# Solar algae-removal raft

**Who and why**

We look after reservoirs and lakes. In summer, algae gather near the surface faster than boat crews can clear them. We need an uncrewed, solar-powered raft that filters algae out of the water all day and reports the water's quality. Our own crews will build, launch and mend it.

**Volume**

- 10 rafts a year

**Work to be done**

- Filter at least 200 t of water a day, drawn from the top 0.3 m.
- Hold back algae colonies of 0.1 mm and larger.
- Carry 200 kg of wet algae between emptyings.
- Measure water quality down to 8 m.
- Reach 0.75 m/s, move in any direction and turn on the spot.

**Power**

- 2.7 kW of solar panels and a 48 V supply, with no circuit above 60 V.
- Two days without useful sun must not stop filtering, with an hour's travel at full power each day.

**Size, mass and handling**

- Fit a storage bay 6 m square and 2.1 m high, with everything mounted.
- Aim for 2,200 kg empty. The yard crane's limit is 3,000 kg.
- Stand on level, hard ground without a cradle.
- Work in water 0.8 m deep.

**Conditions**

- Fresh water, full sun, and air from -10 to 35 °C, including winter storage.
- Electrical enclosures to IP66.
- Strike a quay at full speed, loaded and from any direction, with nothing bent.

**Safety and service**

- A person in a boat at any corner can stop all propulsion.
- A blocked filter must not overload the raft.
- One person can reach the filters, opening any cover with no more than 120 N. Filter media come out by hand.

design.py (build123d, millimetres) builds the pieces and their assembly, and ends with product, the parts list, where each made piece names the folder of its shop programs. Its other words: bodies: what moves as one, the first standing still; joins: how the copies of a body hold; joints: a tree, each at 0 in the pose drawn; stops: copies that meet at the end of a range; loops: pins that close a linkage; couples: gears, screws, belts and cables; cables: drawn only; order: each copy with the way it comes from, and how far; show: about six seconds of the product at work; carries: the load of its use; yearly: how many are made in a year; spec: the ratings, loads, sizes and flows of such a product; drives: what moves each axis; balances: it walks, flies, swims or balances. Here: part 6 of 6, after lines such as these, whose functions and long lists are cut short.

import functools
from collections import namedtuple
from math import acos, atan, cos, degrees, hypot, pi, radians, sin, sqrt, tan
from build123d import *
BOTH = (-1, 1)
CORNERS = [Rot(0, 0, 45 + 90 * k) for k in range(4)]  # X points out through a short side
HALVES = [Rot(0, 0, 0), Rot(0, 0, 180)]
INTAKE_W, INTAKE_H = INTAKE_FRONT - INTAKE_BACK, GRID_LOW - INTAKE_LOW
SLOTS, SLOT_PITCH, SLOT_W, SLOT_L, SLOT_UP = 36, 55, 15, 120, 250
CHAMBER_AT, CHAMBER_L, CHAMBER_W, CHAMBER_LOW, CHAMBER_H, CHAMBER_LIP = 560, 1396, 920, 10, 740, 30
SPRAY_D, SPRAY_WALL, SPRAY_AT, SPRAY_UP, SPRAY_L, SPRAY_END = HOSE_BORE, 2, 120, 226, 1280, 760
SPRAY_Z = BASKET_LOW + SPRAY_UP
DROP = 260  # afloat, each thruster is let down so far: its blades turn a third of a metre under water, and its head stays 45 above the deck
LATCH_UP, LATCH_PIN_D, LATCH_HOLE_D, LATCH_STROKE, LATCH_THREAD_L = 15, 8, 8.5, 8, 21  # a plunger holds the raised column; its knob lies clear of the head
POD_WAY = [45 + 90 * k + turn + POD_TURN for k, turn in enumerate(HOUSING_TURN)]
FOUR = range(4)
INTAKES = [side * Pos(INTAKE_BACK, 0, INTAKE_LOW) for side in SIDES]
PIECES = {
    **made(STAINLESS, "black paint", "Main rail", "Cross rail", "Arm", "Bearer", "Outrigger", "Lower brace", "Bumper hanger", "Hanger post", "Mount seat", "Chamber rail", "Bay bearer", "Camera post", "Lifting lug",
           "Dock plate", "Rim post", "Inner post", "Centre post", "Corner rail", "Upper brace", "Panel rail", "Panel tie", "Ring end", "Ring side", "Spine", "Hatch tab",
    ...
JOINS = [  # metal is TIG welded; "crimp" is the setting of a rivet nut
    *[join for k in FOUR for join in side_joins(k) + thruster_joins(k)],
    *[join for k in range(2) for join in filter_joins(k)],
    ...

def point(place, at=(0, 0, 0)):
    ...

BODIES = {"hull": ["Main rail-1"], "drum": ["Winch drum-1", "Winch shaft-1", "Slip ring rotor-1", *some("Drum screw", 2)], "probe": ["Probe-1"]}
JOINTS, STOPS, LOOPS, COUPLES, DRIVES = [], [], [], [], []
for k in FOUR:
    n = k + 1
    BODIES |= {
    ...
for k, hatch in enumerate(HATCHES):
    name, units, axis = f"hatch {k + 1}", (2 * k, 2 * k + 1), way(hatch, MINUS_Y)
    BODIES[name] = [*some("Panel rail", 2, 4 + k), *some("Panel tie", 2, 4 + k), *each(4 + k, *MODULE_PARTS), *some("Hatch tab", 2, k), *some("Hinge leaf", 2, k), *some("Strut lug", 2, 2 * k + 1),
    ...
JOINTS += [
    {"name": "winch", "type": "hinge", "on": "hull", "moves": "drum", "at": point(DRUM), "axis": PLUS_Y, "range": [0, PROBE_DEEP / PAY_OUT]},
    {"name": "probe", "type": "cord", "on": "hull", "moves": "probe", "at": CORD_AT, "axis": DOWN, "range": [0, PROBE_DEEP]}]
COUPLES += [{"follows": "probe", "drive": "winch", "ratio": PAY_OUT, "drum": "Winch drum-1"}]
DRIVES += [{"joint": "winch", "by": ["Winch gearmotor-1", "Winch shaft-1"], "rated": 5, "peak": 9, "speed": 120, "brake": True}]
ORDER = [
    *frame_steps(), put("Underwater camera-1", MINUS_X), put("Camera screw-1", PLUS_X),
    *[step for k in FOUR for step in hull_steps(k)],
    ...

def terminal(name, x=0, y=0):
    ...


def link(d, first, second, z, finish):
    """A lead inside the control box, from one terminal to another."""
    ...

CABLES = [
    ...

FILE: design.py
    link(5, terminal("Computer-1", 20, 30), terminal("Modem-1", 20), 120, "grey rubber"),
]


def flow(k):
    """From behind an intake slot to the middle of its spray bar."""
    return {"of": "water", "bar": 0.4, "bore": 8, "in": point(INTAKES[k], (INTAKE_W - 40, SLOT_PITCH / 2, SLOT_UP)),
            "out": point(HALVES[k // 2], (0, CHAMBER_AT + BOTH[k % 2] * SPRAY_AT, SPRAY_Z))}


AHEAD, ROUND = [0 for _ in FOUR], [corner.orientation.Z + 90 for corner in CORNERS]
UNLATCHED = {f"latch {k + 1}": LATCH_STROKE for k in FOUR}


def at_work(headings, turns, winch):
    return {**UNLATCHED, **{f"depth {k + 1}": DROP for k in FOUR}, **{f"steering {k + 1}": round((headings[k] - POD_WAY[k] + 180) % 360 - 180) for k in FOUR},
            **{f"{part} {k + 1}": 360 * turns for part in ("propeller", "pump") for k in FOUR}, "winch": winch}


product = {
    "name": "ECO-BOT solar algae removal raft",
    "yearly": 10,
    "pieces": PIECES,
    "bodies": BODIES,
    "joins": JOINS,
    "joints": JOINTS,
    "stops": STOPS,
    "loops": LOOPS,
    "couples": COUPLES,
    "drives": DRIVES,
    "balances": True,  # it swims: 355 mm deep, 385 with its load, on 4 t of buoyancy
    "cables": CABLES,
    "order": ORDER,
    "carries": [{"on": ["Basket-1"], "newtons": 1000}, {"on": ["Basket-2"], "newtons": 1000}],  # wet algae and the water in them
    "show": [
        {"move": UNLATCHED, "seconds": 0.3},  # afloat, the latches are drawn
        {"move": at_work(POD_WAY, 0, 0), "seconds": 1},  # and the thrusters let down
        {"move": at_work(AHEAD, 2, 0), "seconds": 1.5},  # all pods ahead
        {"move": at_work(AHEAD, 6, 0), "seconds": 1, "steady": True},
        {"move": at_work(ROUND, 10, 0), "seconds": 1.5},  # turn on the spot
        {"move": at_work(POD_WAY, 13, 180), "seconds": 1.5},  # hold station and lower the probe
    ],
    "spec": {"grams": 2200000, "top_speed_m_s": 0.75, "volts": 48, "watts": 2700, "ip": 66, "flows": [flow(k) for k in FOUR]},
}
